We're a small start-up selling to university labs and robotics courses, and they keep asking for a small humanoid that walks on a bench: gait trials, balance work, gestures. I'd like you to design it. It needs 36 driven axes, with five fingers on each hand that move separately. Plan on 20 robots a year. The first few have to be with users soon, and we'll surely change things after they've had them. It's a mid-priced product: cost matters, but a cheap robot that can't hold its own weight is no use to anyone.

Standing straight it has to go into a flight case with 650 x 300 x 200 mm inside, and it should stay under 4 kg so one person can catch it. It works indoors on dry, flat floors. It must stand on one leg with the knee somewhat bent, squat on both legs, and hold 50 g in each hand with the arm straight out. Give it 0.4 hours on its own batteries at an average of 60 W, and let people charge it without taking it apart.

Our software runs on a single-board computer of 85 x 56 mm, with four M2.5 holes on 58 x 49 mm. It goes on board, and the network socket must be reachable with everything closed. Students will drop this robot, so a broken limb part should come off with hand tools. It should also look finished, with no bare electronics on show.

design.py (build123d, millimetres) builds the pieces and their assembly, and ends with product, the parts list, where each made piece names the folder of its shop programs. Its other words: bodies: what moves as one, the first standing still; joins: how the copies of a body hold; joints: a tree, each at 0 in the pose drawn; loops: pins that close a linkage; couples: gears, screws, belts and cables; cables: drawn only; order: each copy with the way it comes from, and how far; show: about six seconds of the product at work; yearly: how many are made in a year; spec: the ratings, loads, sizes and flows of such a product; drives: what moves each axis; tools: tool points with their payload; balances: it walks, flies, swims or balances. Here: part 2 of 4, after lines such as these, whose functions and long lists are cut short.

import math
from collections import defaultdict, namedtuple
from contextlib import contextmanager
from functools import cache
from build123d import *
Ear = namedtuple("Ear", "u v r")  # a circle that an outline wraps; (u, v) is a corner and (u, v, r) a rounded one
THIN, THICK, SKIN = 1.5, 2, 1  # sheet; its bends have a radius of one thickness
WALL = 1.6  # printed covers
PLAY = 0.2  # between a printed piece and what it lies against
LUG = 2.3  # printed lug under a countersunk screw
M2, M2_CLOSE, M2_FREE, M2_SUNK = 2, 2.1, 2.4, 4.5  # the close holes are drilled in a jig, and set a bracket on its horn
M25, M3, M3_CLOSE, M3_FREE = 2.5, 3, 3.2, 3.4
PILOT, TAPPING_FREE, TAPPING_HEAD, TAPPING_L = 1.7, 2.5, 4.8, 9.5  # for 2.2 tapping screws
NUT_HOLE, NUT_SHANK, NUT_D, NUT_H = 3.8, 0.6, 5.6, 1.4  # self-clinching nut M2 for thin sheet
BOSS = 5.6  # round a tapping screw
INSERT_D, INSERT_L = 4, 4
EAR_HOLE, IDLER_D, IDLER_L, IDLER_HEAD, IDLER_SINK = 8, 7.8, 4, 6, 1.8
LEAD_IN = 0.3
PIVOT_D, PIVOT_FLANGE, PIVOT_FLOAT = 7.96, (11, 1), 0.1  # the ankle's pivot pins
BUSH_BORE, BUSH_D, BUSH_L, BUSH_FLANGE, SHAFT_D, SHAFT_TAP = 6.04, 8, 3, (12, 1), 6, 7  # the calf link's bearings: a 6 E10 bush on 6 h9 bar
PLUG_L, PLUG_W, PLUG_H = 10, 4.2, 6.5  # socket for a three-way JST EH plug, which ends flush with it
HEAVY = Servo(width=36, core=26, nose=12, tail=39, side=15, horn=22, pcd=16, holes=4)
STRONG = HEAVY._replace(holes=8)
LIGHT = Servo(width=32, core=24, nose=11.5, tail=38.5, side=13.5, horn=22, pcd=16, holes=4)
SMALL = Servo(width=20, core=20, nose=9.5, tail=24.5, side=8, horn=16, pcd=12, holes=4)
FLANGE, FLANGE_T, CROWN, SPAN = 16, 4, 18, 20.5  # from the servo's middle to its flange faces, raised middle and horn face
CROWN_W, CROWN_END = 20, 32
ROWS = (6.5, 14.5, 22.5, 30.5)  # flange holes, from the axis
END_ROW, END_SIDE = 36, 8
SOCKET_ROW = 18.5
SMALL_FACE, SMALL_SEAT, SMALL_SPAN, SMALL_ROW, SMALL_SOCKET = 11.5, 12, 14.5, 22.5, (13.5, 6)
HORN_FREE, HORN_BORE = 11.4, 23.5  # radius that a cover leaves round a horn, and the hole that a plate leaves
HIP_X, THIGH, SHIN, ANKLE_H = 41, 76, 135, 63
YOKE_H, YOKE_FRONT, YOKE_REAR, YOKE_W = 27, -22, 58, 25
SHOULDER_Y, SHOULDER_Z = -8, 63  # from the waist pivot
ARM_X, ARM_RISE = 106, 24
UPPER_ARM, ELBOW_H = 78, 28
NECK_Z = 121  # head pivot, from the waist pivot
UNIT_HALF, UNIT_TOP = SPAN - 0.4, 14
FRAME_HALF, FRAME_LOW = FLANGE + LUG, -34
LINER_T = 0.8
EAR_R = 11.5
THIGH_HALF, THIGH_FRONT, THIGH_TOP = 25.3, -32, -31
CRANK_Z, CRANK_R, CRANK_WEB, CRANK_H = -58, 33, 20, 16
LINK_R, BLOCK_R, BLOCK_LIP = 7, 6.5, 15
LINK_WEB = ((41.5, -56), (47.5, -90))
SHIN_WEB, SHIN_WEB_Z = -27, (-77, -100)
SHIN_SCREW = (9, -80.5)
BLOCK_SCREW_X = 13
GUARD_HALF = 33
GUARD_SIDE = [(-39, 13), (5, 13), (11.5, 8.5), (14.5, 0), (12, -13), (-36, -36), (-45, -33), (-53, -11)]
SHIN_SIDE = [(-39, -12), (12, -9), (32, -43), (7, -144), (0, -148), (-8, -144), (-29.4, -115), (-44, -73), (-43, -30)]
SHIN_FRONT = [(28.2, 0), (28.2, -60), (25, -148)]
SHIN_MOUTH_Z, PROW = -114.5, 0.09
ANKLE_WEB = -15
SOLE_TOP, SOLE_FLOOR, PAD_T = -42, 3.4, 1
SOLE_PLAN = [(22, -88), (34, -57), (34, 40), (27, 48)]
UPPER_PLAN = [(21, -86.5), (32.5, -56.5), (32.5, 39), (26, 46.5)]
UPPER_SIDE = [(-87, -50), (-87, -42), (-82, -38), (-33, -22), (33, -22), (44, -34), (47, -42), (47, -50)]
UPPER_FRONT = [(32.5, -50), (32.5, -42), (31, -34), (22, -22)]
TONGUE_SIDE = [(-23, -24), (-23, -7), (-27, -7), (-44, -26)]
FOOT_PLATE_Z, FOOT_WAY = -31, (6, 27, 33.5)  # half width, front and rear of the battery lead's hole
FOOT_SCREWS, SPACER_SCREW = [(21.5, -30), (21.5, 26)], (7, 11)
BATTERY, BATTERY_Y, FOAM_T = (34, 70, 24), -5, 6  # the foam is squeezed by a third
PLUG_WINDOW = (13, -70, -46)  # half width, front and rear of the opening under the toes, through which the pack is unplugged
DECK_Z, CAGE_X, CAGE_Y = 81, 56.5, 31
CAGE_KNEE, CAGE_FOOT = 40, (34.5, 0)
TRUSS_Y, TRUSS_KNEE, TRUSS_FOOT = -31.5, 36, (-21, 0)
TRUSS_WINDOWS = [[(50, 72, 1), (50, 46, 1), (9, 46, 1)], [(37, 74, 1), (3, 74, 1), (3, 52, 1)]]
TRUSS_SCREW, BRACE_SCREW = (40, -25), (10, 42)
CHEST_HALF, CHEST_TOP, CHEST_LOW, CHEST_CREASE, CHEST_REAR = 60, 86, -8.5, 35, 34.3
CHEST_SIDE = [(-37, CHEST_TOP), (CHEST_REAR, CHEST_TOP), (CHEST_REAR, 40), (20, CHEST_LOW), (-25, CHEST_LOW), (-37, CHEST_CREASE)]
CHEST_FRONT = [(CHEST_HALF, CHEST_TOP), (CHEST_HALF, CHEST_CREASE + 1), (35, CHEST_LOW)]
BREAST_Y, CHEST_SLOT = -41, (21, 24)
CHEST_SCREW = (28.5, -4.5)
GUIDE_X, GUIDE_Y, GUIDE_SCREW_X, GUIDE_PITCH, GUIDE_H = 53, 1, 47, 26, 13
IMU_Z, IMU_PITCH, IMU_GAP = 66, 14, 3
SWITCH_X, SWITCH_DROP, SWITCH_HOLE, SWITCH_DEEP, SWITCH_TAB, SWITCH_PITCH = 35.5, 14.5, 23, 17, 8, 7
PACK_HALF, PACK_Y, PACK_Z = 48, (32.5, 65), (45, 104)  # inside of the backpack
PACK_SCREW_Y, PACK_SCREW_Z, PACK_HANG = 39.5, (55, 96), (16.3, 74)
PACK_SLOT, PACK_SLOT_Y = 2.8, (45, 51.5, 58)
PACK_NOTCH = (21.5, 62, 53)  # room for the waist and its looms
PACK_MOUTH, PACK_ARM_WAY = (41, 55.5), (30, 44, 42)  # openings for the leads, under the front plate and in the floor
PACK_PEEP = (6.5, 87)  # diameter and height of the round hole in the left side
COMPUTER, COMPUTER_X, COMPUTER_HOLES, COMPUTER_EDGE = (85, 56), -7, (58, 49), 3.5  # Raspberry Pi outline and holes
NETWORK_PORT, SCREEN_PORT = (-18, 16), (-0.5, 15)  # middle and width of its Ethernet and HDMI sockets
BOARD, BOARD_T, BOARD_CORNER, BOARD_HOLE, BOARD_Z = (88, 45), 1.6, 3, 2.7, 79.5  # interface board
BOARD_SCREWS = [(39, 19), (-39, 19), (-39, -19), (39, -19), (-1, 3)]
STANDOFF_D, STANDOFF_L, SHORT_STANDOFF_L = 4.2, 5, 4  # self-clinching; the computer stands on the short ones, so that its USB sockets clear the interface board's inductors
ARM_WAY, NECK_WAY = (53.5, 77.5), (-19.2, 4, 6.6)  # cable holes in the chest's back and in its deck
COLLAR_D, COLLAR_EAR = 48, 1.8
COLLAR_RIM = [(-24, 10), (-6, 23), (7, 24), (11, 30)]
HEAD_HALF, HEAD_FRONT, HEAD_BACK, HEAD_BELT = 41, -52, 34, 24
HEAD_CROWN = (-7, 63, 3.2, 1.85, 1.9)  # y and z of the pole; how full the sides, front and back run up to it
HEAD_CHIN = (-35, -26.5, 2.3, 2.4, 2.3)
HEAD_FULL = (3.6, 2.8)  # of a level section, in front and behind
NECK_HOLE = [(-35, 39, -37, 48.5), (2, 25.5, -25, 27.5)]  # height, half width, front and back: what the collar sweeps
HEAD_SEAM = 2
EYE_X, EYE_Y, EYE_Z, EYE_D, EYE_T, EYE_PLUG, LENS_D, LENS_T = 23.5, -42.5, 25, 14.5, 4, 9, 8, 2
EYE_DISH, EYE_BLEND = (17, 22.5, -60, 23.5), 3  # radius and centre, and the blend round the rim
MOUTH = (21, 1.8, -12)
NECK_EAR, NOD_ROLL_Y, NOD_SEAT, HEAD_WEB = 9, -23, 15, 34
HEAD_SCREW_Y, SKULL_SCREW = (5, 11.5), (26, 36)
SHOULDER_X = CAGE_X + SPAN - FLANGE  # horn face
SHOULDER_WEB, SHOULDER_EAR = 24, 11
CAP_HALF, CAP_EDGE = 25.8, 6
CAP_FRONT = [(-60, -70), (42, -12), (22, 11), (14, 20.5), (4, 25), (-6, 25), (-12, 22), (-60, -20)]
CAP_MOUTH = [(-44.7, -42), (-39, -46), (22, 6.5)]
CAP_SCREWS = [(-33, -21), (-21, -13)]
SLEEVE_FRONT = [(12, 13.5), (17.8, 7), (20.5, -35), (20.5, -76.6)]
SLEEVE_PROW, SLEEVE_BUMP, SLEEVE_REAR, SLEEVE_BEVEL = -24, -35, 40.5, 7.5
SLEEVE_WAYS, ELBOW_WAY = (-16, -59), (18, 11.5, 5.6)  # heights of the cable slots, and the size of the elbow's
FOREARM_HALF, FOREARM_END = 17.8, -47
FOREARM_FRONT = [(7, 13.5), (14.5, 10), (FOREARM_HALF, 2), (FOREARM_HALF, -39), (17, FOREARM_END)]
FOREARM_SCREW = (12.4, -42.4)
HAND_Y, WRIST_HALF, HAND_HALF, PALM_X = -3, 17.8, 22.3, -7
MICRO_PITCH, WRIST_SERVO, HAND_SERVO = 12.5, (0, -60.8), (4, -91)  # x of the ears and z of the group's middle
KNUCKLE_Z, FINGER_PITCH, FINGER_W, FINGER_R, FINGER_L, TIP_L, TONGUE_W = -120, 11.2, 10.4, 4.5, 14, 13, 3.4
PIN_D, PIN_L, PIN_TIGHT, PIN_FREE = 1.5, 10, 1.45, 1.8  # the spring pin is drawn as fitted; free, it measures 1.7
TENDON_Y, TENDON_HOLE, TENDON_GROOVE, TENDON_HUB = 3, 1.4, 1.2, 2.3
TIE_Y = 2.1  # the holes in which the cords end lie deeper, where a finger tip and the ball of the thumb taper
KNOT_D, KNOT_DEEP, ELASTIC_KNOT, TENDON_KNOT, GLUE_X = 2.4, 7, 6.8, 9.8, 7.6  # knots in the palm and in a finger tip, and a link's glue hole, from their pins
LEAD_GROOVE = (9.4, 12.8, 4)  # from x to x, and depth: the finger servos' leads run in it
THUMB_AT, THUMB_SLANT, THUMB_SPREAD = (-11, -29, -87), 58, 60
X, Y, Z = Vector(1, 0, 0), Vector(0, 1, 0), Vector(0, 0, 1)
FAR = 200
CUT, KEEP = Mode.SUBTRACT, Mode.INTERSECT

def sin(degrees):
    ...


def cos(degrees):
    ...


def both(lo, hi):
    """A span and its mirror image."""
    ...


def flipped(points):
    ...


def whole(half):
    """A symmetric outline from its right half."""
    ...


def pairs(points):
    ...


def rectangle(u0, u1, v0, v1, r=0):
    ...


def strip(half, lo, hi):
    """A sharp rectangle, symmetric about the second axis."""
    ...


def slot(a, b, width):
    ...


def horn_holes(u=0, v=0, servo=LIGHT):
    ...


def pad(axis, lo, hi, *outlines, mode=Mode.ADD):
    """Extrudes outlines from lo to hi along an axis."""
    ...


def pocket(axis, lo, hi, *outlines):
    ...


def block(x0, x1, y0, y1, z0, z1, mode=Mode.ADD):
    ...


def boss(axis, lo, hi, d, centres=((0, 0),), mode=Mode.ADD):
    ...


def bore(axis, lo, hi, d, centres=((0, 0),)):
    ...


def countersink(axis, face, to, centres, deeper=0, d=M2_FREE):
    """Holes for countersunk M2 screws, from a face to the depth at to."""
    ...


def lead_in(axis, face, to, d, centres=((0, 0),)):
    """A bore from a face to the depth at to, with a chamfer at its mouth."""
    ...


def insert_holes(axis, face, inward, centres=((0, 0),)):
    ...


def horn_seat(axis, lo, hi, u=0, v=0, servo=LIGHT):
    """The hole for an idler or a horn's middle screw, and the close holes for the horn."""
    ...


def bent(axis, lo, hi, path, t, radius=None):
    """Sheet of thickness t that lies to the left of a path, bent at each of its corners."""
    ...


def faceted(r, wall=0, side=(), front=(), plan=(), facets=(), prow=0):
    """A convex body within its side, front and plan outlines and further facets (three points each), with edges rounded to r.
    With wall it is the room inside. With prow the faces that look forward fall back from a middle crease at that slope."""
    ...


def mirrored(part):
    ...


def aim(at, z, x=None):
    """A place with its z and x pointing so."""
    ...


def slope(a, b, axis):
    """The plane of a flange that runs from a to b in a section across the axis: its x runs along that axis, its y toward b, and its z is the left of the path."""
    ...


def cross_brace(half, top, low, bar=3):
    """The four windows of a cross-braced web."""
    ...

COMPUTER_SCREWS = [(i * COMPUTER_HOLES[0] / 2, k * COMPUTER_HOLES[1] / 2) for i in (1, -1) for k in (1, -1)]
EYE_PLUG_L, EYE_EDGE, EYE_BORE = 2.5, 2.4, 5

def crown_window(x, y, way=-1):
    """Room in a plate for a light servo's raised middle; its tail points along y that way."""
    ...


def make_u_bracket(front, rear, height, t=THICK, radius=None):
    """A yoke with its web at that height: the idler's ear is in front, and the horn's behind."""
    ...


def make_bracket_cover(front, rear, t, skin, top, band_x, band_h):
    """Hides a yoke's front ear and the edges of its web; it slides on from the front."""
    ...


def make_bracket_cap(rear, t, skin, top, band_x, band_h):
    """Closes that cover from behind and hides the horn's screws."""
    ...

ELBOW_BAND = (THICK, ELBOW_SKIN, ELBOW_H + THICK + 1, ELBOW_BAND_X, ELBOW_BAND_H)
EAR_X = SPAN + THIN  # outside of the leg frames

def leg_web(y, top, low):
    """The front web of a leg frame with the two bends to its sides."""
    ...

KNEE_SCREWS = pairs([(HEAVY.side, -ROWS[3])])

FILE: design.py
SHIN_FRAME_SCREWS = [(-ROWS[3], CRANK_Z + HEAVY.side), (-ROWS[1], CRANK_Z + HEAVY.side), (-ROWS[1], CRANK_Z - HEAVY.side)]


def make_shin_spacer():
    """Ties the knee servo to the ankle servo and carries the shin frame."""
    t, c = SPAN - FLANGE, CROWN_W / 2 + 0.4
    with BuildPart() as spacer:
        pad("x", -t / 2, t / 2, [(18.3, -26.5, 2), (c, -26.5), (c, -CROWN_END - 0.4), (-c, -CROWN_END - 0.4), (-c, -26.5), (-19, -26.5, 2), (-38.5, -41, 3),
                                 (-38.5, CRANK_Z - 18, 3), (-10, CRANK_Z - 18, 2), (-10, CRANK_Z - c), (-CROWN_END - 0.4, CRANK_Z - c), (-CROWN_END - 0.4, CRANK_Z + c),
                                 (-8, CRANK_Z + c), (-2, CRANK_Z + 14, 4), (18.3, -38, 3)])
        bore("x", -t, t, M2_FREE, SHIN_FRAME_SCREWS + KNEE_SCREWS)
        for k in (1, -1):
            countersink("x", k * t / 2, 0, KNEE_SCREWS)
    return spacer.part


def make_shin_frame():
    top, low = SHIN_WEB_Z
    y = SHIN_WEB + THIN
    with BuildPart() as frame:
        leg_web(SHIN_WEB, top, low)
        for lo, hi in both(SPAN, EAR_X):
            pad("x", lo, hi, [(y, top), (y, top + 4, 1), (-35, top + 8, 2), (-35, CRANK_Z + 19, 3), (-10, CRANK_Z + 19, 3), (-10, CRANK_Z + 10, 2), (-16, CRANK_Z, 8), (-10, CRANK_Z - 10, 2),
                              (-3, -90, 10), Ear(0, -SHIN, 9), (y, low)])
        pocket("y", -FAR, SHIN_WEB, *cross_brace(15.5, top - 7, low + 3, 2.6))
        pocket("x", -FAR, FAR, [(-20, -80, 1), (-11, -80, 1), (-7, -96, 1), (-20, -96, 1)], [(-19, -100, 1), (-5, -100, 1), (-2, -124, 1)], rectangle(-31, -20, CRANK_Z - 9, CRANK_Z + 10, 2))
        bore("x", -FAR, FAR, EAR_HOLE, [(0, -SHIN)])
        bore("x", -FAR, FAR, M2_FREE, SHIN_FRAME_SCREWS)
        bore("y", -FAR, SHIN_WEB, TAPPING_FREE, pairs([SHIN_SCREW]))
    return frame.part


def make_shin_shell():
    guard = dict(side=GUARD_SIDE, front=whole([(GUARD_HALF - 1, 20), (GUARD_HALF, -10), (GUARD_HALF - 2, -40)]), prow=PROW / 2)
    calf = dict(side=SHIN_SIDE, front=whole(SHIN_FRONT), prow=PROW)
    knee = THIGH_HALF + 0.6
    with BuildPart() as room:
        add(faceted(3, WALL, **guard))
        add(faceted(4, WALL, **calf))
        boss("y", -FAR, SHIN_WEB - THIN, BOSS + 1, pairs([SHIN_SCREW]), CUT)
        pocket("y", -FAR, SHIN_WEB - THIN, *[strip(FAR, z - 1.2, z + 1.2) for z in (SHIN_SCREW[1], SHIN_WEB_Z[1] + 1.5)],  # ribs that lie on the frame's web
               *[rectangle(x - 1.2, x + 1.2, SHIN_WEB_Z[1] + 1, SHIN_WEB_Z[0]) for x, _ in pairs([SHIN_SCREW])])
    with BuildPart() as shell:
        add(faceted(3, **guard))
        add(faceted(4, **calf))
        add(room.part, mode=CUT)
        block(-knee, knee, -34.5, FAR, -26, FAR, CUT)  # open to the thigh
        pocket("y", -8, FAR, whole([(x - WALL - 0.3, z) for x, z in SHIN_FRONT] + [(EAR_X + 0.3, -FAR)]))  # open behind
        block(-EAR_X - 0.3, EAR_X + 0.3, -FAR, 0, -FAR, SHIN_MOUTH_Z, CUT)
        bore("y", SHIN_WEB - TAPPING_L - 0.8, SHIN_WEB, PILOT, pairs([SHIN_SCREW]))
    return shell.part


BLOCK_SCREWS = pairs([(BLOCK_SCREW_X, 0)])
BUSH_X = SPAN - PIVOT_FLOAT - BUSH_FLANGE[1]  # the faces on which the bushes' flanges lie


def make_ankle_crank():
    y = CRANK_WEB - THIN
    with BuildPart() as crank:
        bent("z", -CRANK_H / 2, CRANK_H / 2, [(-SPAN, y), (-SPAN, CRANK_WEB), (SPAN, CRANK_WEB), (SPAN, y)], THIN)
        for lo, hi in both(SPAN, EAR_X):
            pad("x", lo, hi, [(y, CRANK_H / 2), Ear(0, 0, EAR_R), (y, -CRANK_H / 2)])
        horn_seat("x", -FAR, FAR)
        bore("y", CRANK_WEB, FAR, M3_FREE, BLOCK_SCREWS)
    return crank.part


def bush_seats():
    for k in (1, -1):
        lead_in("x", k * BUSH_X, 0, BUSH_D, [(CRANK_R, 0)])


def make_link_block():
    """Its lips lie over the edges of the crank's web and take the link's push."""
    face, edge = CRANK_WEB + THIN, CRANK_H / 2
    with BuildPart() as link:
        pad("x", -BUSH_X, BUSH_X, [(face, -edge - WALL), Ear(CRANK_R, 0, BLOCK_R), (face, edge + WALL)])
        for k in (1, -1):
            pad("x", -BLOCK_LIP, BLOCK_LIP, [(face, k * (edge + 0.05)), (CRANK_WEB + LEAD_IN, k * (edge + 0.05)), (CRANK_WEB, k * (edge + LEAD_IN)), (CRANK_WEB, k * (edge + WALL)), (face, k * (edge + WALL))])
        pocket("z", -FAR, FAR, rectangle(-6, 6, face + 2, CRANK_R - BUSH_D / 2 - WALL, 1))
        bush_seats()
        insert_holes("y", face, 1, BLOCK_SCREWS)
    return link.part


def make_calf_link():
    """The channel behind the calf."""
    web = slope(*LINK_WEB, "x")
    length = math.dist(*LINK_WEB)
    section = Plane(web.origin, x_dir=X, z_dir=web.y_dir)
    toward = section.y_dir.dot(web.z_dir)
    roots = [tuple(Vector(0, *p) - web.z_dir * THIN)[1:] for p in LINK_WEB]
    with BuildPart() as link:
        bent(section, 0, length, [(k * SPAN * toward, -toward * v) for k, v in [(-1, THIN), (-1, 0), (1, 0), (1, THIN)]], THIN)
        for lo, hi in both(SPAN, EAR_X):
            pad("x", lo, hi, [roots[0], Ear(CRANK_R, CRANK_Z, LINK_R), Ear(CRANK_R, -SHIN, LINK_R), roots[1]])
        bore("x", -FAR, FAR, M3_CLOSE, [(CRANK_R, CRANK_Z), (CRANK_R, -SHIN)])
    return link.part


ANKLE_SCREWS, HEEL_SCREWS = pairs([(HEAVY.side, ROWS[0]), (HEAVY.side, ROWS[2])]), pairs([(HEAVY.side, ROWS[1])])


def make_ankle_frame():
    """Holds the roll servo; the shin pivots on its sides and the calf link on its heel."""
    side, heel = HEAVY.width / 2 + PLAY, BUSH_X - BUSH_L
    with BuildPart() as frame:
        for lo, hi in both(side, UNIT_HALF):
            pad("x", lo, hi, [(-FRAME_HALF, 1, 2), Ear(0, 0, LINK_R), (FRAME_HALF, 1), (FRAME_HALF, 30), (-FRAME_HALF, 27, 2)])
        for lo, hi in both(HEAVY.core / 2 + PLAY, side):  # the pins' bosses fill the groove between the servo's flanges
            pad("x", lo, hi, [Ear(0, 0, LINK_R), (FLANGE - FLANGE_T - 2, 12, 1), (FLANGE_T - FLANGE + 2, 12, 1)])
        for (lo, hi), holes in zip(both(FLANGE, FRAME_HALF), (HEEL_SCREWS, ANKLE_SCREWS)):
            tabs = [[(side, z + 4.2), Ear(x, z, 4.2), (side, z - 4.2)] for x, z in holes if x > 0]
            pad("y", lo, hi, *tabs, *map(flipped, tabs), *[rectangle(u, u + side - FLANGE, ROWS[0], ROWS[2]) for u in (FLANGE, -side)])
        for lo, hi in both(heel, BUSH_X):
            pad("x", lo, hi, [(FLANGE + PLAY, 1), (24, 0), Ear(CRANK_R, 0, LINK_R), (30, 30, 2), (FLANGE + PLAY, 30)])
        block(-heel, heel, 26, 28.5, 18, 30)
        pocket("x", -FAR, FAR, rectangle(-PLUG_L / 2 - 0.5, PLUG_L / 2 + 0.5, SOCKET_ROW - 4.5, SOCKET_ROW + 4.5, 1))  # the servo's plugs pass here
        bush_seats()
        for k in (1, -1):
            lead_in("x", k * UNIT_HALF, k * CROWN, EAR_HOLE)
            insert_holes("x", k * CROWN, -k)
        countersink("y", -FRAME_HALF, -FLANGE, ANKLE_SCREWS)
        countersink("y", FRAME_HALF, FLANGE, HEEL_SCREWS)
        bore("y", FRAME_HALF, FAR, M2_SUNK + 0.3, HEEL_SCREWS)
    return frame.part


SPACER_SCREWS = pairs([SPACER_SCREW, (SPACER_SCREW[0], -SPACER_SCREW[1])])


def make_ankle_yoke():
    """Drawn web up, like the other yokes."""
    with BuildPart() as yoke:
        add(make_u_bracket(-SPAN, SPAN, -ANKLE_WEB))
        horn_seat("y", SPAN, FAR)
        bore("z", 0, FAR, M2, SPACER_SCREWS)
    return yoke.part


def make_ankle_spacer():
    lo, hi = FOOT_PLATE_Z + THICK, ANKLE_WEB - THICK
    with BuildPart() as spacer:
        pad("z", lo, hi, rectangle(-YOKE_W / 2, YOKE_W / 2, -SPAN, SPAN, 2))
        pocket("z", lo, hi, rectangle(-9.5, 9.5, -6.5, 6.5, 2))
        bore("z", lo, hi, M2_FREE, SPACER_SCREWS)
    return spacer.part


def make_foot_plate():
    with BuildPart() as plate:
        pad("z", 0, THICK, rectangle(-25, 25, FOOT_SCREWS[0][1] - 6, FOOT_SCREWS[1][1] + 4.5, 3))
        bore("z", 0, THICK, M2_FREE, SPACER_SCREWS)
        bore("z", 0, THICK, TAPPING_FREE, pairs(FOOT_SCREWS))
        pocket("z", 0, THICK, rectangle(-14, 14, -31, -18, 3), *[rectangle(u, u + 7, -15, 18, 3) for u in (14, -21)], rectangle(-14, 14, 23, FAR, 3))
    return plate.part


SOLE_LOW = PAD_T / 2 - ANKLE_H
BATTERY_Z = SOLE_LOW + SOLE_FLOOR
POST_D, POST_CAP = 7.6, 2.5


def pad_outline(inset):
    return whole([(x - inset, y - math.copysign(inset, y), 4) for x, y in SOLE_PLAN])


def plug_window(more=0):
    half, front, rear = PLUG_WINDOW
    return rectangle(-half - more, half + more, front - more, rear + more, 5 + more)


def make_sole():
    half, (w, l, _) = SOLE_PLAN[1][0], BATTERY
    shape = dict(plan=whole(SOLE_PLAN), front=whole([(half, -80), (half, -52), (half - 3, -32)]),
                 side=[(SOLE_PLAN[0][1], -80), (SOLE_PLAN[0][1], -52), (SOLE_PLAN[0][1] + 3, -32), (SOLE_PLAN[3][1] - 3, -32), (SOLE_PLAN[3][1], -52), (SOLE_PLAN[3][1], -80)])
    with BuildPart() as room:
        add(faceted(6, WALL, **shape))
        block(-FAR, FAR, -FAR, FAR, -FAR, BATTERY_Z - 1, CUT)
    with BuildPart() as sole:
        add(faceted(6, **shape))
        block(-FAR, FAR, -FAR, FAR, SOLE_LOW, SOLE_TOP, KEEP)
        add(room.part, mode=CUT)
        pad("z", BATTERY_Z - 1, BATTERY_Z + 8, rectangle(-w / 2 - 1.5, w / 2 + 1.5, BATTERY_Y - l / 2 - 1.5, BATTERY_Y + l / 2 + 1.5, 2))  # battery well
        boss("z", BATTERY_Z - 1, FOOT_PLATE_Z, POST_D, pairs(FOOT_SCREWS))
        pocket("z", BATTERY_Z, FAR, rectangle(-w / 2 - PLAY, w / 2 + PLAY, BATTERY_Y - l / 2 - PLAY, BATTERY_Y + l / 2 + PLAY, 1))
        bore("z", SOLE_LOW, FOOT_PLATE_Z - POST_CAP, TAPPING_HEAD, pairs(FOOT_SCREWS))
        bore("z", SOLE_LOW, FOOT_PLATE_Z, TAPPING_FREE, pairs(FOOT_SCREWS))
        pocket("z", SOLE_LOW, SOLE_LOW + PAD_T / 2, pad_outline(2))
        pocket("z", SOLE_LOW, BATTERY_Z, plug_window())
    return sole.part


def make_sole_pad():
    with BuildPart() as rubber:
        pad("z", 0, PAD_T, pad_outline(2.4))
        bore("z", 0, PAD_T, TAPPING_HEAD + 1, pairs(FOOT_SCREWS))
        pocket("z", 0, PAD_T, plug_window(0.5))
    return rubber.part


def make_battery_pad():
    with BuildPart() as foam:
        pad("z", 0, FOAM_T, rectangle(-15, 15, -6.5, 6.5, 2))
    return foam.part


def make_foot_upper():
    shape = dict(side=UPPER_SIDE, front=whole(UPPER_FRONT), plan=whole(UPPER_PLAN))
    seat = FOOT_PLATE_Z + THICK
    with BuildPart() as room:
        add(faceted(4, WALL, **shape))
        boss("z", seat, 0, BOSS, pairs(FOOT_SCREWS), CUT)
    with BuildPart() as upper:
        add(faceted(4, **shape))
        add(faceted(1.5, side=TONGUE_SIDE, front=whole([(15, -27), (1.5, -7)])))
        add(room.part, mode=CUT)
        block(-FAR, FAR, -FAR, FAR, -FAR, SOLE_TOP, CUT)
        pocket("z", seat, 0, rectangle(-YOKE_W / 2 - PLAY, YOKE_W / 2 + PLAY, -SPAN - PLAY, SPAN + PLAY, 2), rectangle(-FOOT_WAY[0], *FOOT_WAY, 1.5))
        bore("z", seat, seat + 5.5, PILOT, pairs(FOOT_SCREWS))
    return upper.part


# ======================================================================== chest
DECK_TOP = DECK_Z + THIN
NECK_SERVO_Z = DECK_Z - FLANGE
DECK_SCREWS = pairs([(LIGHT.side, SHOULDER_Y + ROWS[i]) for i in (0, 3)])
COLLAR_SCREWS = pairs([(19.5, SHOULDER_Y + 19.5)])
STRUT_SCREWS = [(LIGHT.side, SHOULDER_Y + row) for row in ROWS[:3]]
SHOULDER_SCREWS = [(SHOULDER_Y + ROWS[i], SHOULDER_Z + k * LIGHT.side) for i in (1, 3) for k in (1, -1)]
GUIDE_SCREWS = [(GUIDE_SCREW_X, GUIDE_Y + k * GUIDE_PITCH / 2) for k in (1, -1)]


def neck_slot(y=0, less=0):
    x, half, width = NECK_WAY
    return slot((x, y - half), (x, y + half), width - 2 * less)


def make_chest_cage():
    knee, flank = (CAGE_X, CAGE_KNEE), math.dist((CAGE_X, CAGE_KNEE), CAGE_FOOT)
    with BuildPart() as cage:
        bent("y", -CAGE_Y, CAGE_Y - THIN, [*flipped([CAGE_FOOT, knee, (CAGE_X, DECK_Z)]), (CAGE_X, DECK_Z), knee, CAGE_FOOT], THIN)
        for lo, hi in both(PACK_HANG[0] - 2.5, PACK_HANG[0] + 11):  # tabs for the backpack
            bent("x", lo, hi, [(CAGE_Y - THIN, DECK_Z), (CAGE_Y, DECK_Z), (CAGE_Y, PACK_HANG[1] - 4.5)], THIN)
        pad("y", CAGE_Y, CAGE_Y + THIN, *[rectangle(x - 5, x + 5, z - 4.5, z + 4.5) for x, z in pairs([PACK_HANG])])
        for k in (1, -1):
            side = slope((k * CAGE_X, CAGE_KNEE), (k * CAGE_FOOT[0], CAGE_FOOT[1]), "y")  # its x runs forward
            pocket(side, -3, 3, [(CAGE_Y, 3), (CAGE_Y + 1, 3), (CAGE_Y + 1, flank + 1), (-CAGE_Y, flank + 1), (-CAGE_Y, 3), (THIN - CAGE_Y, 3), (-16, flank, 2), (-10, flank, 2), (-10, flank - 12, 4), (10, flank - 12, 4), (10, flank, 2), (19, flank, 2)],
                   [(25, 8, 1), (3, 8, 1), (17, 30, 1)], [(-23, 8, 1), (-3, 8, 1), (-15, 30, 1)], [(0, 11, 1), (11, 29, 1), (-10, 29, 1)])
        pocket("z", DECK_Z, DECK_TOP, crown_window(0, SHOULDER_Y, 1))
        bore("z", DECK_Z, DECK_TOP, HORN_BORE, [(0, SHOULDER_Y)])
        bore("z", DECK_Z, DECK_TOP, M2_FREE, DECK_SCREWS + pairs([TRUSS_SCREW]))
        bore("z", DECK_Z, DECK_TOP, NUT_HOLE, COLLAR_SCREWS + pairs(GUIDE_SCREWS))
        pocket("z", DECK_Z, DECK_TOP, neck_slot(SHOULDER_Y))
        for lo, hi in both(CAGE_X, CAGE_X + THIN):
            pocket("x", lo, hi, [(y, z, *r) for z, y, *r in crown_window(SHOULDER_Z, SHOULDER_Y, 1)])
            bore("x", lo, hi, HORN_BORE, [(SHOULDER_Y, SHOULDER_Z)])
            bore("x", lo, hi, M2_FREE, SHOULDER_SCREWS)
        bore("y", CAGE_Y, FAR, NUT_HOLE, pairs([PACK_HANG]))
    return cage.part


IMU_SCREWS = [(0, IMU_Z + k * IMU_PITCH / 2) for k in (1, -1)]


def make_chest_truss():
    knee, wing, half = (TRUSS_Y, TRUSS_KNEE), math.dist((TRUSS_Y, TRUSS_KNEE), TRUSS_FOOT), CAGE_X - THIN
    lower, gap = slope(knee, TRUSS_FOOT, "x"), EAR_X + 0.5
    with BuildPart() as truss:
        bent("x", -half, half, [TRUSS_FOOT, knee, (TRUSS_Y, DECK_Z - THIN), (TRUSS_SCREW[1] + 4.5, DECK_Z - THIN)], THIN)
        pocket(lower, -3, 3, rectangle(-gap, gap, 6, FAR, 2))
        for turn in (list, flipped):
            pocket(lower, -3, 3, turn([(half, 2), (half + 1, 2), (half + 1, wing + 1), (CAGE_FOOT[0] - 1.5, wing + 1)]),
                   turn([(27, 6, 0.8), (47, 6, 0.8), (40, 17, 0.8)]), turn([(26.5, 10.5, 0.8), (37.5, 20.5, 0.8), (31, 32, 0.8), (26.5, 32, 0.8)]))
            pocket("y", -FAR, TRUSS_Y, *map(turn, TRUSS_WINDOWS))
        boss("y", TRUSS_Y - THIN, TRUSS_Y, NUT_D + 3, IMU_SCREWS)  # metal round the clinch nuts
        bore("y", -FAR, TRUSS_Y, M2_FREE, pairs([BRACE_SCREW]))
        bore("y", -FAR, TRUSS_Y, NUT_HOLE, IMU_SCREWS)
        bore("z", DECK_Z - THIN, DECK_Z, NUT_HOLE, pairs([TRUSS_SCREW]))
    return truss.part


def make_chest_strut_left():
    """One of the pair that joins the chest to the trunk's pitch servo."""
    top, front, rear = NECK_SERVO_Z - FLANGE, SHOULDER_Y - 13, SHOULDER_Y + ROWS[2] + 3
    under = top - THIN
    inner, outer = BRACE_SCREW[0] - 6, BRACE_SCREW[0] + 5
    with BuildPart() as strut:
        bent("y", front, rear, [(inner, under), (SPAN, under), (SPAN, under - THIN)], THIN)
        bent("x", inner, outer, [(TRUSS_Y + THIN, BRACE_SCREW[1] - 4), (TRUSS_Y + THIN, under), (front, under)], THIN)
        pad("x", SPAN, EAR_X, [(front, under - THIN), Ear(0, 0, EAR_R), (rear, under - THIN)])
        pocket("z", under, top, slot((0, SHOULDER_Y), (0, FAR), CROWN_W + 0.8))
        horn_seat("x", -FAR, FAR, servo=STRONG)
        bore("z", under, top, M2_FREE, STRUT_SCREWS)
        bore("y", -FAR, TRUSS_Y + THIN, NUT_HOLE, [BRACE_SCREW])
    return strut.part


def make_chest_strut_right():
    return mirrored(make_chest_strut_left())


SWITCH_PLANE = slope(CHEST_SIDE[2], CHEST_SIDE[3], "x")


@cache
def chest_shell():
    shape = dict(side=CHEST_SIDE, front=whole(CHEST_FRONT))
    inner, outer, y0, y1 = 0.6, CHEST_HALF - 0.4, BREAST_Y, CHEST_SIDE[0][0]
    breast = dict(front=[(inner, CHEST_CREASE - 1), (outer, CHEST_CREASE - 1), (outer, CHEST_TOP - 0.1), (inner, CHEST_TOP - 0.1)], plan=[(0, y0), (FAR, y0), (FAR, y1 + 6), (0, y1 + 6)],
                  facets=[[(inner, y1 - 0.5, 30), (6, y0, 37), (2.5, y0, 86)], [(outer, y1 - 0.5, 30), (49, y0, 37), (56, y0, 86)], [(0, y1 + 0.5, CHEST_CREASE - 1), (50, y1 + 0.5, CHEST_CREASE - 1), (0, y0, CHEST_CREASE + 4)]])
    breasts = [[b, b.mirror(Plane.YZ)] for b in (faceted(2, 0, **breast), faceted(2, WALL, **breast))]
    with BuildPart() as room:
        add(faceted(3, WALL, **shape))
        add(breasts[1])
        boss("z", DECK_TOP, CHEST_TOP, 6, pairs(GUIDE_SCREWS), CUT)
        boss("y", -FAR, FAR, TAPPING_HEAD + 2.4, pairs([CHEST_SCREW]), CUT)
    with BuildPart() as shell:
        add(faceted(3, **shape))
        add(breasts[0])
        add(room.part, mode=CUT)
        pocket("y", -FAR, -20, rectangle(-CHEST_SLOT[0], CHEST_SLOT[0], -FAR, CHEST_SLOT[1], 2))
        block(-EAR_X - 2, EAR_X + 2, -22, 13, -FAR, 0, CUT)
        pocket("y", 10, FAR, rectangle(-CHEST_SLOT[0], CHEST_SLOT[0], -FAR, PACK_NOTCH[2]))
        block(-PACK_HALF - SKIN - 0.3, PACK_HALF + SKIN + 0.3, PACK_Y[0] - 0.3, FAR, PACK_Z[0] - SKIN - 0.3, FAR, CUT)
        bore("z", DECK_Z, FAR, COLLAR_D + 2 * PLAY, [(0, SHOULDER_Y)])
        bore("z", DECK_Z, FAR, M2_FREE, pairs(GUIDE_SCREWS))
        pocket("y", CAGE_Y, FAR, *[slot((x, z - 4), (x, z + 2), 6.5) for x, z in pairs([ARM_WAY])])
        for lo, hi in both(CAGE_X, FAR):
            pocket("x", lo, hi, rectangle(SHOULDER_Y, SHOULDER_Y + CROWN_END + 1, SHOULDER_Z - 16, SHOULDER_Z + 16))
            bore("x", lo, hi, 2 * HORN_FREE, [(SHOULDER_Y, SHOULDER_Z)])
        bore("y", SHOULDER_Y - TAPPING_L, SHOULDER_Y, PILOT, pairs([CHEST_SCREW]))
        bore("y", SHOULDER_Y, FAR, TAPPING_FREE, pairs([CHEST_SCREW]))
        bore("y", SHOULDER_Y + 2, FAR, TAPPING_HEAD, pairs([CHEST_SCREW]))
    return shell.part


def make_chest_front():
    with BuildPart() as cover:
        add(chest_shell())
        block(-FAR, FAR, SHOULDER_Y, FAR, -FAR, FAR, CUT)
    return cover.part


def make_chest_back():
    with BuildPart() as cover:
        add(chest_shell())
        block(-FAR, FAR, -FAR, SHOULDER_Y, -FAR, FAR, CUT)
        bore(SWITCH_PLANE, -3, 3, SWITCH_HOLE, [(SWITCH_X, SWITCH_DROP)])
    return cover.part

def make_cable_guide():
    half, x = GUIDE_PITCH / 2 + 4.5, GUIDE_X - GUIDE_SCREW_X
    with BuildPart() as guide:
        bent("y", -half, half, [(-3.5, 0), (x + THIN, 0), (x + THIN, GUIDE_H)], THIN)
        pad("x", -FAR, FAR, whole([(half, 0), (half, GUIDE_H - 5), (half - 4, GUIDE_H, 2)]), mode=KEEP)
        bore("z", 0, THIN, M2_FREE, [(0, y - GUIDE_Y) for _, y in GUIDE_SCREWS])
        bore("x", x, FAR, 3.2, [(y, GUIDE_H - 4.5) for y in (-10, 0, 10)])
    return guide.part


PACK_SCREWS = [(PACK_SCREW_Y, z) for z in PACK_SCREW_Z]
PACK_MIDDLE = sum(PACK_Z) / 2
BOARD_PLANE = Plane((0, PACK_Y[0] + STANDOFF_L, BOARD_Z), x_dir=-X, z_dir=Y)  # the plugs face the lid
COMPUTER_PLANE = Plane((COMPUTER_X, PACK_Y[1] + SKIN - SHORT_STANDOFF_L, PACK_MIDDLE), x_dir=X, z_dir=-Y)


def make_backpack_front():
    y, x, end = PACK_Y[0] + THIN, PACK_HALF - THIN, PACK_SCREW_Y + 4
    with BuildPart() as plate:
        bent("z", PACK_Z[0] + 1.5, PACK_Z[1] - 1.5, [(x, end), (x, y), (-x, y), (-x, end)], THIN)
        pad("y", PACK_Y[0], y, rectangle(3 - x, x - 3, PACK_Z[1] - 2, PACK_Z[1] - 0.3))
        pocket("y", PACK_Y[0], y, rectangle(-PACK_MOUTH[0], PACK_MOUTH[0], 0, PACK_MOUTH[1], 3))
        countersink("y", y, PACK_Y[0], pairs([PACK_HANG]), d=M2_CLOSE)
        bore(BOARD_PLANE, -STANDOFF_L, 0, STANDOFF_D, BOARD_SCREWS)
        bore("x", -FAR, FAR, NUT_HOLE, PACK_SCREWS)
    return plate.part


def make_backpack():
    (front, rear), (low, top) = PACK_Y, PACK_Z
    x, face, (network, network_w) = PACK_HALF - SKIN - 0.3, COMPUTER_PLANE.origin.Y - BOARD_T, NETWORK_PORT
    with BuildPart() as pack:
        bent("z", low + SKIN + 0.3, top - SKIN - 0.3, [(-PACK_HALF, front), (-PACK_HALF, rear), (PACK_HALF, rear), (PACK_HALF, front)], SKIN)
        bent("x", -x, x, [(front, top), (rear, top), (rear, low), (front, low)], SKIN)
        pocket("z", top, FAR, *[slot((k * 6, y - 3), (k * 39, y - 3), PACK_SLOT) for k in (1, -1) for y in PACK_SLOT_Y])
        pocket("x", -FAR, FAR, *[slot((y, PACK_MIDDLE + 4), (y, PACK_MIDDLE + 22), PACK_SLOT) for y in PACK_SLOT_Y])
        pocket("x", -FAR, 0, *[slot((y, PACK_MIDDLE - 4), (y, PACK_MIDDLE - 22), PACK_SLOT) for y in PACK_SLOT_Y])
        bore("x", 0, FAR, PACK_PEEP[0], [(PACK_SLOT_Y[1], PACK_PEEP[1])])
        pocket("y", rear, FAR, *[slot((k * 4, PACK_MIDDLE + z), (k * 40, PACK_MIDDLE + z), PACK_SLOT) for k in (1, -1) for z in (-16, -8, 0, 8, 16)])
        # openings for the waist, the arms' leads and the computer's network plug
        pocket("z", 0, low, rectangle(-PACK_NOTCH[0], PACK_NOTCH[0], 0, PACK_NOTCH[1], 2), *[turn(rectangle(*PACK_ARM_WAY[:2], 0, PACK_ARM_WAY[2], 2)) for turn in (list, flipped)])
        pocket("x", 0, FAR, rectangle(face - 13.5, face + 0.5, PACK_MIDDLE + network - network_w / 2, PACK_MIDDLE + network + network_w / 2, 1))
        bore("x", -FAR, FAR, M2_FREE, PACK_SCREWS)
        bore(COMPUTER_PLANE, -SHORT_STANDOFF_L, 0, STANDOFF_D, COMPUTER_SCREWS)
    return pack.part


def make_interface_board():
    with BuildPart() as board:
        pad("z", 0, BOARD_T, rectangle(-BOARD[0] / 2, BOARD[0] / 2, -BOARD[1] / 2, BOARD[1] / 2, BOARD_CORNER))
        bore("z", 0, BOARD_T, BOARD_HOLE, BOARD_SCREWS)
    return board.part


# ======================================================================== neck and head
def make_collar():
    """Drawn from where the neck's axis leaves the deck."""
    lugs = [(x, y - SHOULDER_Y) for x, y in COLLAR_SCREWS]
    with BuildPart() as collar:
        boss("z", 0, FAR / 4, COLLAR_D)
        pad("z", 0, COLLAR_EAR, *[slot((x, y), (x / 2, y / 2), 8) for x, y in lugs])  # under the chest's cover
        bore("z", 0, FAR, COLLAR_D - 2 * WALL)
        block(-CROWN_W / 2 - 0.4, CROWN_W / 2 + 0.4, 0, FAR, 0, 0.8, CUT)
        pad("z", -THIN, 1, neck_slot(0, PLAY))  # lines the deck's cable slot
        pocket("z", -THIN, 1, neck_slot(0, PLAY + LINER_T))
        countersink("z", COLLAR_EAR, 0, lugs)
        rim = [(y, z + CHEST_TOP - DECK_TOP) for y, z in COLLAR_RIM]
        pocket("x", -FAR, FAR, [(-FAR, rim[0][1]), *rim, (FAR, rim[-1][1]), (FAR, FAR), (-FAR, FAR)])
    return collar.part


NECK_WEB = NECK_SERVO_Z + SPAN - NECK_Z  # from the head's pivot


def make_neck_bracket():
    y, out = NECK_WEB + THIN, SMALL_SPAN + THIN
    with BuildPart() as bracket:
        bent("y", -NECK_EAR, NECK_EAR, [(SMALL_SPAN, 0), (SMALL_SPAN, y), (-SMALL_SPAN, y), (-SMALL_SPAN, 0)], THIN)
        for lo, hi in both(SMALL_SPAN, out):
            boss("x", lo, hi, 2 * NECK_EAR)
        horn_seat("z", NECK_WEB, y)
        bore("x", -out, 0, EAR_HOLE)
        bore("x", 0, out, 5)
        bore("x", 0, out, M2_CLOSE, horn_holes(servo=SMALL))
    return bracket.part


CRADLE_SCREWS = pairs([(SMALL.side, SMALL_ROW)])


def make_head_cradle():
    """Sits over the tails of the head's two servos and carries the roll axis's idler."""
    roof, x, front, back = SMALL.tail + PLAY, SMALL_FACE + LUG, NOD_ROLL_Y - SMALL_FACE, SMALL.width / 2 + PLAY
    with BuildPart() as cradle:
        block(-x, x, front - LUG, NOD_SEAT, roof, roof + 2)
        for lo, hi in both(SMALL_FACE, x):
            block(lo, hi, front - LUG, NOD_SEAT, SMALL_ROW - 3.5, roof)
        block(-x, x, front - LUG, front, SMALL_ROW - 3.5, roof)
        pad("y", back, NOD_SEAT, whole([(3.3, 0), (3.3, SMALL_ROW - 4), (9, roof)]))
        boss("y", back, NOD_SEAT, 10)
        lead_in("y", NOD_SEAT, back, INSERT_D)
        countersink("y", front - LUG, front, CRADLE_SCREWS)
        for k in (1, -1):
            countersink("x", k * x, k * SMALL_FACE, CRADLE_SCREWS)
    return cradle.part


HEAD_EARS = (NOD_ROLL_Y - SMALL_SPAN, NOD_SEAT + IDLER_L - THIN)


def make_head_bracket():
    front, rear = HEAD_EARS
    with BuildPart() as bracket:
        bent("x", -NECK_EAR, NECK_EAR, [(front, 0), (front, HEAD_WEB), (rear, HEAD_WEB), (rear, 0)], THIN)
        boss("y", front - THIN, front, 2 * NECK_EAR)
        boss("y", rear, rear + THIN, 2 * NECK_EAR)
        bore("y", rear, FAR, EAR_HOLE)
        bore("y", -FAR, front, 5)
        bore("y", -FAR, front, M2_CLOSE, horn_holes(servo=SMALL))
        bore("z", HEAD_WEB, FAR, NUT_HOLE, [(0, y) for y in HEAD_SCREW_Y])
    return bracket.part


def head_body(wall=0):
    """Level sections from the chin to the crown, lofted."""
    sections = []
    for (pole_y, pole_z, *full), turns in ((HEAD_CHIN, range(-82, 0, 10)), (HEAD_CROWN, range(0, 89, 11))):
        for turn in turns:
            rise = abs(sin(turn)) ** (2 / full[0]) if abs(turn) > 45 else abs(turn) / 45 * sin(45) ** (2 / full[0])
            half, ahead, behind = ((1 - rise ** n) ** (1 / n) for n in full)
            y0, y1 = pole_y + (HEAD_FRONT + wall - pole_y) * ahead, pole_y + (HEAD_BACK - wall - pole_y) * behind
            z, points = HEAD_BELT + (pole_z - math.copysign(wall, turn) - HEAD_BELT) * rise, []
            for k in range(32):
                a = 90 + k * 360 / 32
                n = HEAD_FULL[sin(a) > 0]
                r = (abs(cos(a)) ** n + abs(sin(a)) ** n) ** (-1 / n)
                points.append(((HEAD_HALF - wall) * half * r * cos(a), (y0 + y1) / 2 + (y1 - y0) / 2 * r * sin(a), z))
            sections.append(Wire([Edge.make_spline(points, periodic=True, parameters=list(range(33)))]))
    return Solid.make_loft(sections)


@cache
def head_shell():
    r, x, y, z = EYE_DISH
    eyes = pairs([(EYE_X, EYE_Z)])
    with BuildPart() as room:
        add(head_body(WALL + 0.2))
        with Locations((x, y, z), (-x, y, z)):
            Sphere(r + WALL, rotation=(0, 0, -90), mode=CUT)
        boss("y", -FAR, EYE_Y + EYE_PLUG_L + 0.5, EYE_D + 3, eyes, CUT)
        pocket("y", HEAD_SEAM - TAPPING_L - 0.5, FAR, *[slot(p, (2 * p[0], p[1]), TAPPING_HEAD + 2.8) for p in pairs([SKULL_SCREW])])
    with BuildPart() as shell:
        add(head_body())
        with Locations((x, y, z), (-x, y, z)):
            Sphere(r, rotation=(0, 0, -90), mode=CUT)
        fillet([e for f in shell.faces().filter_by(GeomType.SPHERE) for e in f.edges().filter_by(GeomType.BSPLINE)], EYE_BLEND)
        add(room.part, mode=CUT)
        bore("y", -FAR, EYE_Y, EYE_D + 0.4, eyes)
        boss("y", EYE_Y, EYE_Y + 1, EYE_D + 0.4, eyes)
        lead_in("y", EYE_Y, EYE_Y + EYE_PLUG_L + 1, EYE_PLUG + 0.3, eyes)
        pocket("y", -FAR, HEAD_FRONT + 9, slot((-MOUTH[0] / 2, MOUTH[2]), (MOUTH[0] / 2, MOUTH[2]), MOUTH[1]))
        loft([Pos(0, (y0 + y1) / 2, z) * Face(Wire([Edge.make_ellipse(half, (y1 - y0) / 2)])) for z, half, y0, y1 in NECK_HOLE], mode=CUT)
        bore("y", HEAD_SEAM - TAPPING_L + 1, HEAD_SEAM, PILOT, pairs([SKULL_SCREW]))
        bore("y", HEAD_SEAM, FAR, TAPPING_FREE, pairs([SKULL_SCREW]))
        bore("y", HEAD_SEAM + 2, FAR, TAPPING_HEAD, pairs([SKULL_SCREW]))
    return shell.part


SHELF_T = 4


def make_face():
    seat = HEAD_WEB + THIN
    with BuildPart() as shelf:  # lies on the head bracket
        block(-NECK_EAR, NECK_EAR, -FAR, HEAD_SCREW_Y[1] + 4, seat, seat + SHELF_T)
        pad("x", -0.8, 0.8, [(-FAR, seat + 1), (HEAD_SEAM - 1, seat + 1), (HEAD_SEAM - 1, seat + 6), (-FAR, seat + 40)])
        add(head_body(WALL / 2), mode=KEEP)
        countersink("z", seat + SHELF_T, seat, [(0, y) for y in HEAD_SCREW_Y])
    with BuildPart() as face:
        add(head_shell())
        block(-FAR, FAR, HEAD_SEAM, FAR, -FAR, FAR, CUT)
        add(shelf.part)
    return face.part


def make_skull():
    with BuildPart() as skull:
        add(head_shell())
        block(-FAR, FAR, -FAR, HEAD_SEAM, -FAR, FAR, CUT)
    return skull.part


# ======================================================================== arm, drawn for the left side
def make_shoulder_bracket():
    """Drawn from the roll axis."""
    x, z = SHOULDER_X + THICK - ARM_X, -ARM_RISE
    low, top = z - SHOULDER_WEB / 2, z + SHOULDER_WEB / 2
    with BuildPart() as bracket:
        bent("z", low, top, [(x + THICK, -SPAN), (x, -SPAN), (x, SPAN), (x + THICK, SPAN)], THICK)
        for lo, hi in both(SPAN, SPAN + THICK):
            pad("y", lo, hi, [(x + THICK, low), (x + 9, low, 3), Ear(0, 0, SHOULDER_EAR), (x + THICK, top)])
        horn_seat("y", -FAR, FAR)
        horn_seat("x", -FAR, x, 0, z)
        bore("y", -FAR, FAR, M2, CAP_SCREWS)
    return bracket.part


CAP_SINK = 0.3  # so that the screws go through the whole ear


def make_shoulder_cap_left():
    shape = dict(front=CAP_FRONT, plan=[(-FAR, -CAP_HALF), (FAR, -CAP_HALF), (FAR, CAP_HALF), (-FAR, CAP_HALF)])
    (x0, z0), heel, (x1, z1) = CAP_MOUTH
    with BuildPart() as room:
        add(faceted(CAP_EDGE, WALL, **shape))
        for lo, hi in both(SPAN + THICK, FAR):  # pads on both ears
            pocket("y", lo, hi, slot(*CAP_SCREWS, 9), slot(CAP_SCREWS[0], (x0 + 4, CAP_SCREWS[0][1] + 5), 6))
    with BuildPart() as cap:
        add(faceted(CAP_EDGE, **shape))
        add(room.part, mode=CUT)
        pad("y", -FAR, FAR, [(x0, FAR), (x0, z0), (*heel, 3), (x1 + 10, z1 + 10 * (z1 - heel[1]) / (x1 - heel[0])), (x1 + 10, FAR)], mode=KEEP)
        block(0, FAR, -SPAN, SPAN, -FAR, SLEEVE_FRONT[1][0] + 1.9, CUT)  # the lip is cut back, so that the arm lifts to 90 degrees
        countersink("y", CAP_HALF, SPAN + THICK, CAP_SCREWS, CAP_SINK)
    return cap.part


def make_shoulder_cap_right():
    return mirrored(make_shoulder_cap_left())


ARM_SERVO_Z = SPAN - UPPER_ARM
ARM_LINK_Z = (ARM_SERVO_Z + FLANGE, ARM_SERVO_Z + FLANGE + 2.8)
ARM_LINK_SCREWS = pairs([(LIGHT.side, ROWS[0])])
ARM_LUG_SCREWS = pairs([(LIGHT.side, -ROWS[3])])
SLEEVE_SCREWS = [(LIGHT.side, ROWS[2]), (LIGHT.side, ROWS[3])]


def make_arm_link():
    """Stands the roll servo on the yaw servo."""
    (low, top), w, c = ARM_LINK_Z, LIGHT.width / 2 + 0.5, CROWN_W / 2 + PLAY
    with BuildPart() as link:
        pad("z", low, top, whole([(w, -FRAME_HALF), (w, END_ROW - 2.5), (w - 2.5, END_ROW)]))
        for lo, hi in both(w - PLAY, FRAME_HALF):  # walls that tie the two lugs together
            pad("x", lo, hi, rectangle(-FRAME_HALF + 0.3, FRAME_HALF - 0.3, low, -ROWS[3] - 1))
        pocket("z", low, top, *[rectangle(u, u + 4.3, -12, 3, 1) for u in (12, -16.3)])  # cable ways
        for lo, hi in both(FLANGE, FRAME_HALF):
            pad("y", lo, hi, whole([(w, top), (w, -ROWS[3] + 3.2, 2), (c, -ROWS[3] + 3.2, 2), (c, -CROWN_END - PLAY)]))
        pocket("z", low, top, [Ear(0, 0, c), (c, CROWN_END + PLAY, 2), (-c, CROWN_END + PLAY, 2)])
        countersink("z", top, low, ARM_LINK_SCREWS)
        bore("z", low, top, M2_FREE, pairs(SLEEVE_SCREWS))
        for k in (1, -1):
            countersink("y", k * FRAME_HALF, k * FLANGE, ARM_LUG_SCREWS)
    return link.part


@cache
def sleeve_half():
    """The +x half of the upper arm's sleeve."""
    top, (half, low) = SLEEVE_FRONT[0][1], SLEEVE_FRONT[-1]
    arm = dict(front=whole(SLEEVE_FRONT), side=[(-UNIT_HALF, top), (UNIT_HALF, top), (UNIT_HALF, low), (-UNIT_HALF, low)],
               facets=[[(k * half, -UNIT_HALF, -27), (k * 12, -UNIT_HALF, 8), (k * half, -14, 8)] for k in (1, -1)])
    lower = dict(front=whole([(half - 0.05, SLEEVE_BUMP), (half - 0.05, low + 0.05)]),
                 plan=whole([(half, -15), (half, SLEEVE_REAR - SLEEVE_BEVEL), (half - SLEEVE_BEVEL, SLEEVE_REAR)]))
    with BuildPart() as room:
        add(faceted(2.5, WALL, **arm))
        add(faceted(3, WALL, **lower))
        pocket("z", ARM_LINK_Z[1], SLEEVE_BUMP, slot(*SLEEVE_SCREWS, 6))
    with BuildPart() as sleeve:
        add(faceted(2.5, **arm))
        add(faceted(3, **lower))
        add(ConvexPolyhedron([(x, y, z) for k in (1, -1) for x, y, z in [(0, SLEEVE_PROW, low + 2), (0, 1 - UNIT_HALF, -14), (k * 18.5, 0.2 - UNIT_HALF, low + 2), (k * 18.5, 1 - UNIT_HALF, -14), (k * 18.5, 1 - UNIT_HALF, low + 0.5), (0, 1 - UNIT_HALF, low + 0.5)]], mode=Mode.PRIVATE))
        add(room.part, mode=CUT)
        block(-CROWN_W / 2 - PLAY, CROWN_W / 2 + PLAY, 0, CROWN_END + PLAY, ARM_SERVO_Z - CROWN - PLAY, ARM_SERVO_Z, CUT)
        block(0.05, FAR, -FAR, FAR, -FAR, FAR, KEEP)
        bore("y", 0, FAR, 2 * HORN_FREE)
        bore("y", -FAR, 0, EAR_HOLE + 0.2)
        bore("z", -FAR, ARM_SERVO_Z, 2 * HORN_FREE)
        countersink("z", SLEEVE_BUMP, ARM_LINK_Z[1], SLEEVE_SCREWS)
    return sleeve.part


def make_outer_sleeve_left():
    return sleeve_half()


def make_outer_sleeve_right():
    return mirrored(sleeve_half())


def make_inner_sleeve_right():
    with BuildPart() as sleeve:
        add(sleeve_half())
        pocket("x", 0, FAR, rectangle(-12, 7, SLEEVE_WAYS[0] - 6, SLEEVE_WAYS[0] + 7, 2))
        pocket("y", SLEEVE_REAR - 9, FAR, rectangle(11.5, 18, SLEEVE_WAYS[1] - 8.5, SLEEVE_WAYS[1] + 8.5, 2))
    return sleeve.part


def make_inner_sleeve_left():
    return mirrored(make_inner_sleeve_right())


def elbow_slot(wall=0):
    z, length, width = ELBOW_WAY
    return rectangle(-length / 2 - wall, length / 2 + wall, z - width / 2 - wall, z + width / 2 + wall, 1.5 + wall)


def make_elbow_bracket():
    with BuildPart() as bracket:
        add(make_u_bracket(-SPAN, SPAN, ELBOW_H))
        countersink("y", SPAN + THICK, SPAN, horn_holes(), d=M2_CLOSE)
        horn_seat("z", ELBOW_H, FAR)
        pocket("y", 0, FAR, elbow_slot(1 + PLAY))
    return bracket.part


def make_elbow_cover():
    return make_bracket_cover(-SPAN, SPAN, *ELBOW_BAND)


def make_elbow_cap():
    with BuildPart() as cap:
        add(make_bracket_cap(SPAN, *ELBOW_BAND))
        pad("y", SPAN, SPAN + THICK, elbow_slot(1))  # lines the bracket's hole
        pocket("y", 0, FAR, elbow_slot())
    return cap.part


LID_SCREWS = pairs([(LIGHT.side, -ROWS[2])])
PALM_SCREWS = pairs([(END_SIDE, -END_ROW)])
WRIST_NECK = 8.5


@cache
def forearm_shell():
    shape = dict(front=whole(FOREARM_FRONT), plan=strip(FAR / 2, -UNIT_HALF, UNIT_HALF))
    with BuildPart() as room:
        add(faceted(4, WALL, **shape))
        pocket("y", -FAR, FAR, *[slot(p, (2 * p[0], p[1] - 2), 6) for p in pairs([FOREARM_SCREW])])
        boss("y", FLANGE, FAR, 6, LID_SCREWS, CUT)
    with BuildPart() as shell:
        add(faceted(4, **shape))
        add(room.part, mode=CUT)
        block(-WRIST_NECK - PLAY, WRIST_NECK + PLAY, -FRAME_HALF - PLAY, FRAME_HALF + PLAY, -FAR, -LIGHT.tail, CUT)
        bore("y", 0, FAR, 2 * HORN_FREE)
        bore("y", -FAR, 0, EAR_HOLE + 0.2)
        countersink("y", UNIT_HALF, FLANGE, LID_SCREWS)
        bore("y", FLANGE - TAPPING_L + 1, FLANGE, PILOT, pairs([FOREARM_SCREW]))
        bore("y", FLANGE, FAR, TAPPING_FREE, pairs([FOREARM_SCREW]))
        bore("y", FLANGE + 2, FAR, TAPPING_HEAD - 0.3, pairs([FOREARM_SCREW]))
    return shell.part


def make_forearm_shell_left():
    with BuildPart() as shell:
        add(forearm_shell())
        block(-FAR, FAR, FLANGE, FAR, -FAR, FAR, CUT)
        pocket("x", -FAR, 0, rectangle(-3, 11, -6, 7, 2))  # cable slots
        pocket("x", WALL - FOREARM_HALF - 0.5, 0, rectangle(-3, 3, -SOCKET_ROW, 0))  # room for the lead at the servo's plug
        pocket("z", -FAR, -LIGHT.tail, rectangle(-15.5, 0, -6, 6, 2), rectangle(0, LEAD_GROOVE[1] + 1, -FRAME_HALF, 0, 1.5))
    return shell.part


def make_forearm_shell_right():
    return mirrored(make_forearm_shell_left())


def make_forearm_lid():
    with BuildPart() as lid:
        add(forearm_shell())
        block(-FAR, FAR, -FAR, FLANGE, -FAR, FAR, CUT)
    return lid.part


# ======================================================================== hand
# A finger segment runs along +x from its pin, which lies along z; it curls toward -y.
FINGER_GAP = FINGER_R + 0.3
FINGERS = {name: HAND_Y + (k - 1.5) * FINGER_PITCH for k, name in enumerate(("index", "middle", "ring", "little"))}
MICROS = {"thumb": ((WRIST_SERVO[0], HAND_Y, WRIST_SERVO[1] + MICRO_PITCH / 2), (0, -1, 0)), "index": ((WRIST_SERVO[0], HAND_Y, WRIST_SERVO[1] - MICRO_PITCH / 2), (0, 1, 0)),
          **{name: ((HAND_SERVO[0], HAND_Y + k * MICRO_PITCH, HAND_SERVO[1]), (0, 0, 1)) for k, name in zip((-1, 0, 1), ("middle", "ring", "little"))}}  # middle of the ears, and the way to the output


def finger_joint(x):
    """What a fork sweeps round its pin at x, as it curls."""
    return [Ear(x, 0, FINGER_GAP), (x - FINGER_GAP - 2, -FINGER_R - 7), (x + 9, -FINGER_R - 7), (x + 9, FINGER_GAP)]


def tendon_groove(x):
    """Round the tongue at x, where tendon and elastic cross the joint."""
    return [(x - 6, TENDON_HUB), (x + TENDON_HUB, TENDON_HUB, 2.2), (x + TENDON_HUB, -TENDON_HUB, 2.2), (x - 6, -TENDON_HUB), (x - 6, -7), (x + 7, -7), (x + 7, 7), (x - 6, 7)]


def finger_stop(x):
    """The corner of a tongue, on which the next segment rests when it is straight."""
    return [(x, 0), (x + FINGER_R + 0.1, 0), (x + FINGER_R + 0.1, FINGER_R - 0.5, 0.4), (x, FINGER_R - 0.1)]


def finger_fork():
    pocket("z", -TONGUE_W / 2 - PLAY, TONGUE_W / 2 + PLAY, [(-9, 9), (FINGER_GAP, 9), (FINGER_GAP, 0), (FINGER_GAP + 1.8, -9), (-9, -9)])
    for k in (1, -1):
        lead_in("z", k * FINGER_W / 2, 0, PIN_TIGHT)


def make_finger_link():
    with BuildPart() as link:
        pad("z", -FINGER_W / 2, FINGER_W / 2, slot((0, 0), (FINGER_L, 0), 2 * FINGER_R))
        fillet([e for f in link.faces().filter_by(Axis.Z) for e in f.edges()], 0.8)
        for lo, hi in both(TONGUE_W / 2, FINGER_W):
            pocket("z", lo, hi, finger_joint(FINGER_L))
        pad("z", -TONGUE_W / 2, TONGUE_W / 2, finger_stop(FINGER_L))
        finger_fork()
        pocket("z", -TENDON_GROOVE / 2, TENDON_GROOVE / 2, tendon_groove(FINGER_L))
        bore("z", -FAR, FAR, PIN_FREE, [(FINGER_L, 0)])
        bore("x", 0, FINGER_L - FINGER_GAP, TENDON_HOLE, pairs([(TENDON_Y, 0)]))
        bore("z", 0, FAR, TENDON_HOLE, [(GLUE_X, TENDON_Y)])  # the elastic is glued here, so that each joint has a spring of its own
    return link.part


def make_finger_tip():
    with BuildPart() as tip:
        pad("z", -FINGER_W / 2, FINGER_W / 2, [Ear(0, 0, FINGER_R), (TIP_L, -FINGER_R, 2.5), (TIP_L, FINGER_R - 0.5, 2.5)])
        fillet([e for f in tip.faces().filter_by(Axis.Z) for e in f.edges()], 0.8)
        finger_fork()
        for k, x in ((1, ELASTIC_KNOT), (-1, TENDON_KNOT)):  # the knots lie in blind holes
            bore("x", 0, x, TENDON_HOLE, [(k * TIE_Y, 0)])
            bore("y", *sorted((k, k * FAR)), KNOT_D, [(x, 0)])
    return tip.part


def thumb_seat(side=1, spread=THUMB_SPREAD):
    """The thumb's first pin, with x along the thumb when it is spread by that angle."""
    out = Vector(-side * sin(THUMB_SLANT), 0, -cos(THUMB_SLANT))
    along, inward = out * cos(spread) - Y * sin(spread), out * sin(spread) + Y * cos(spread)
    return aim((side * THUMB_AT[0], *THUMB_AT[1:]), inward.cross(along), along)
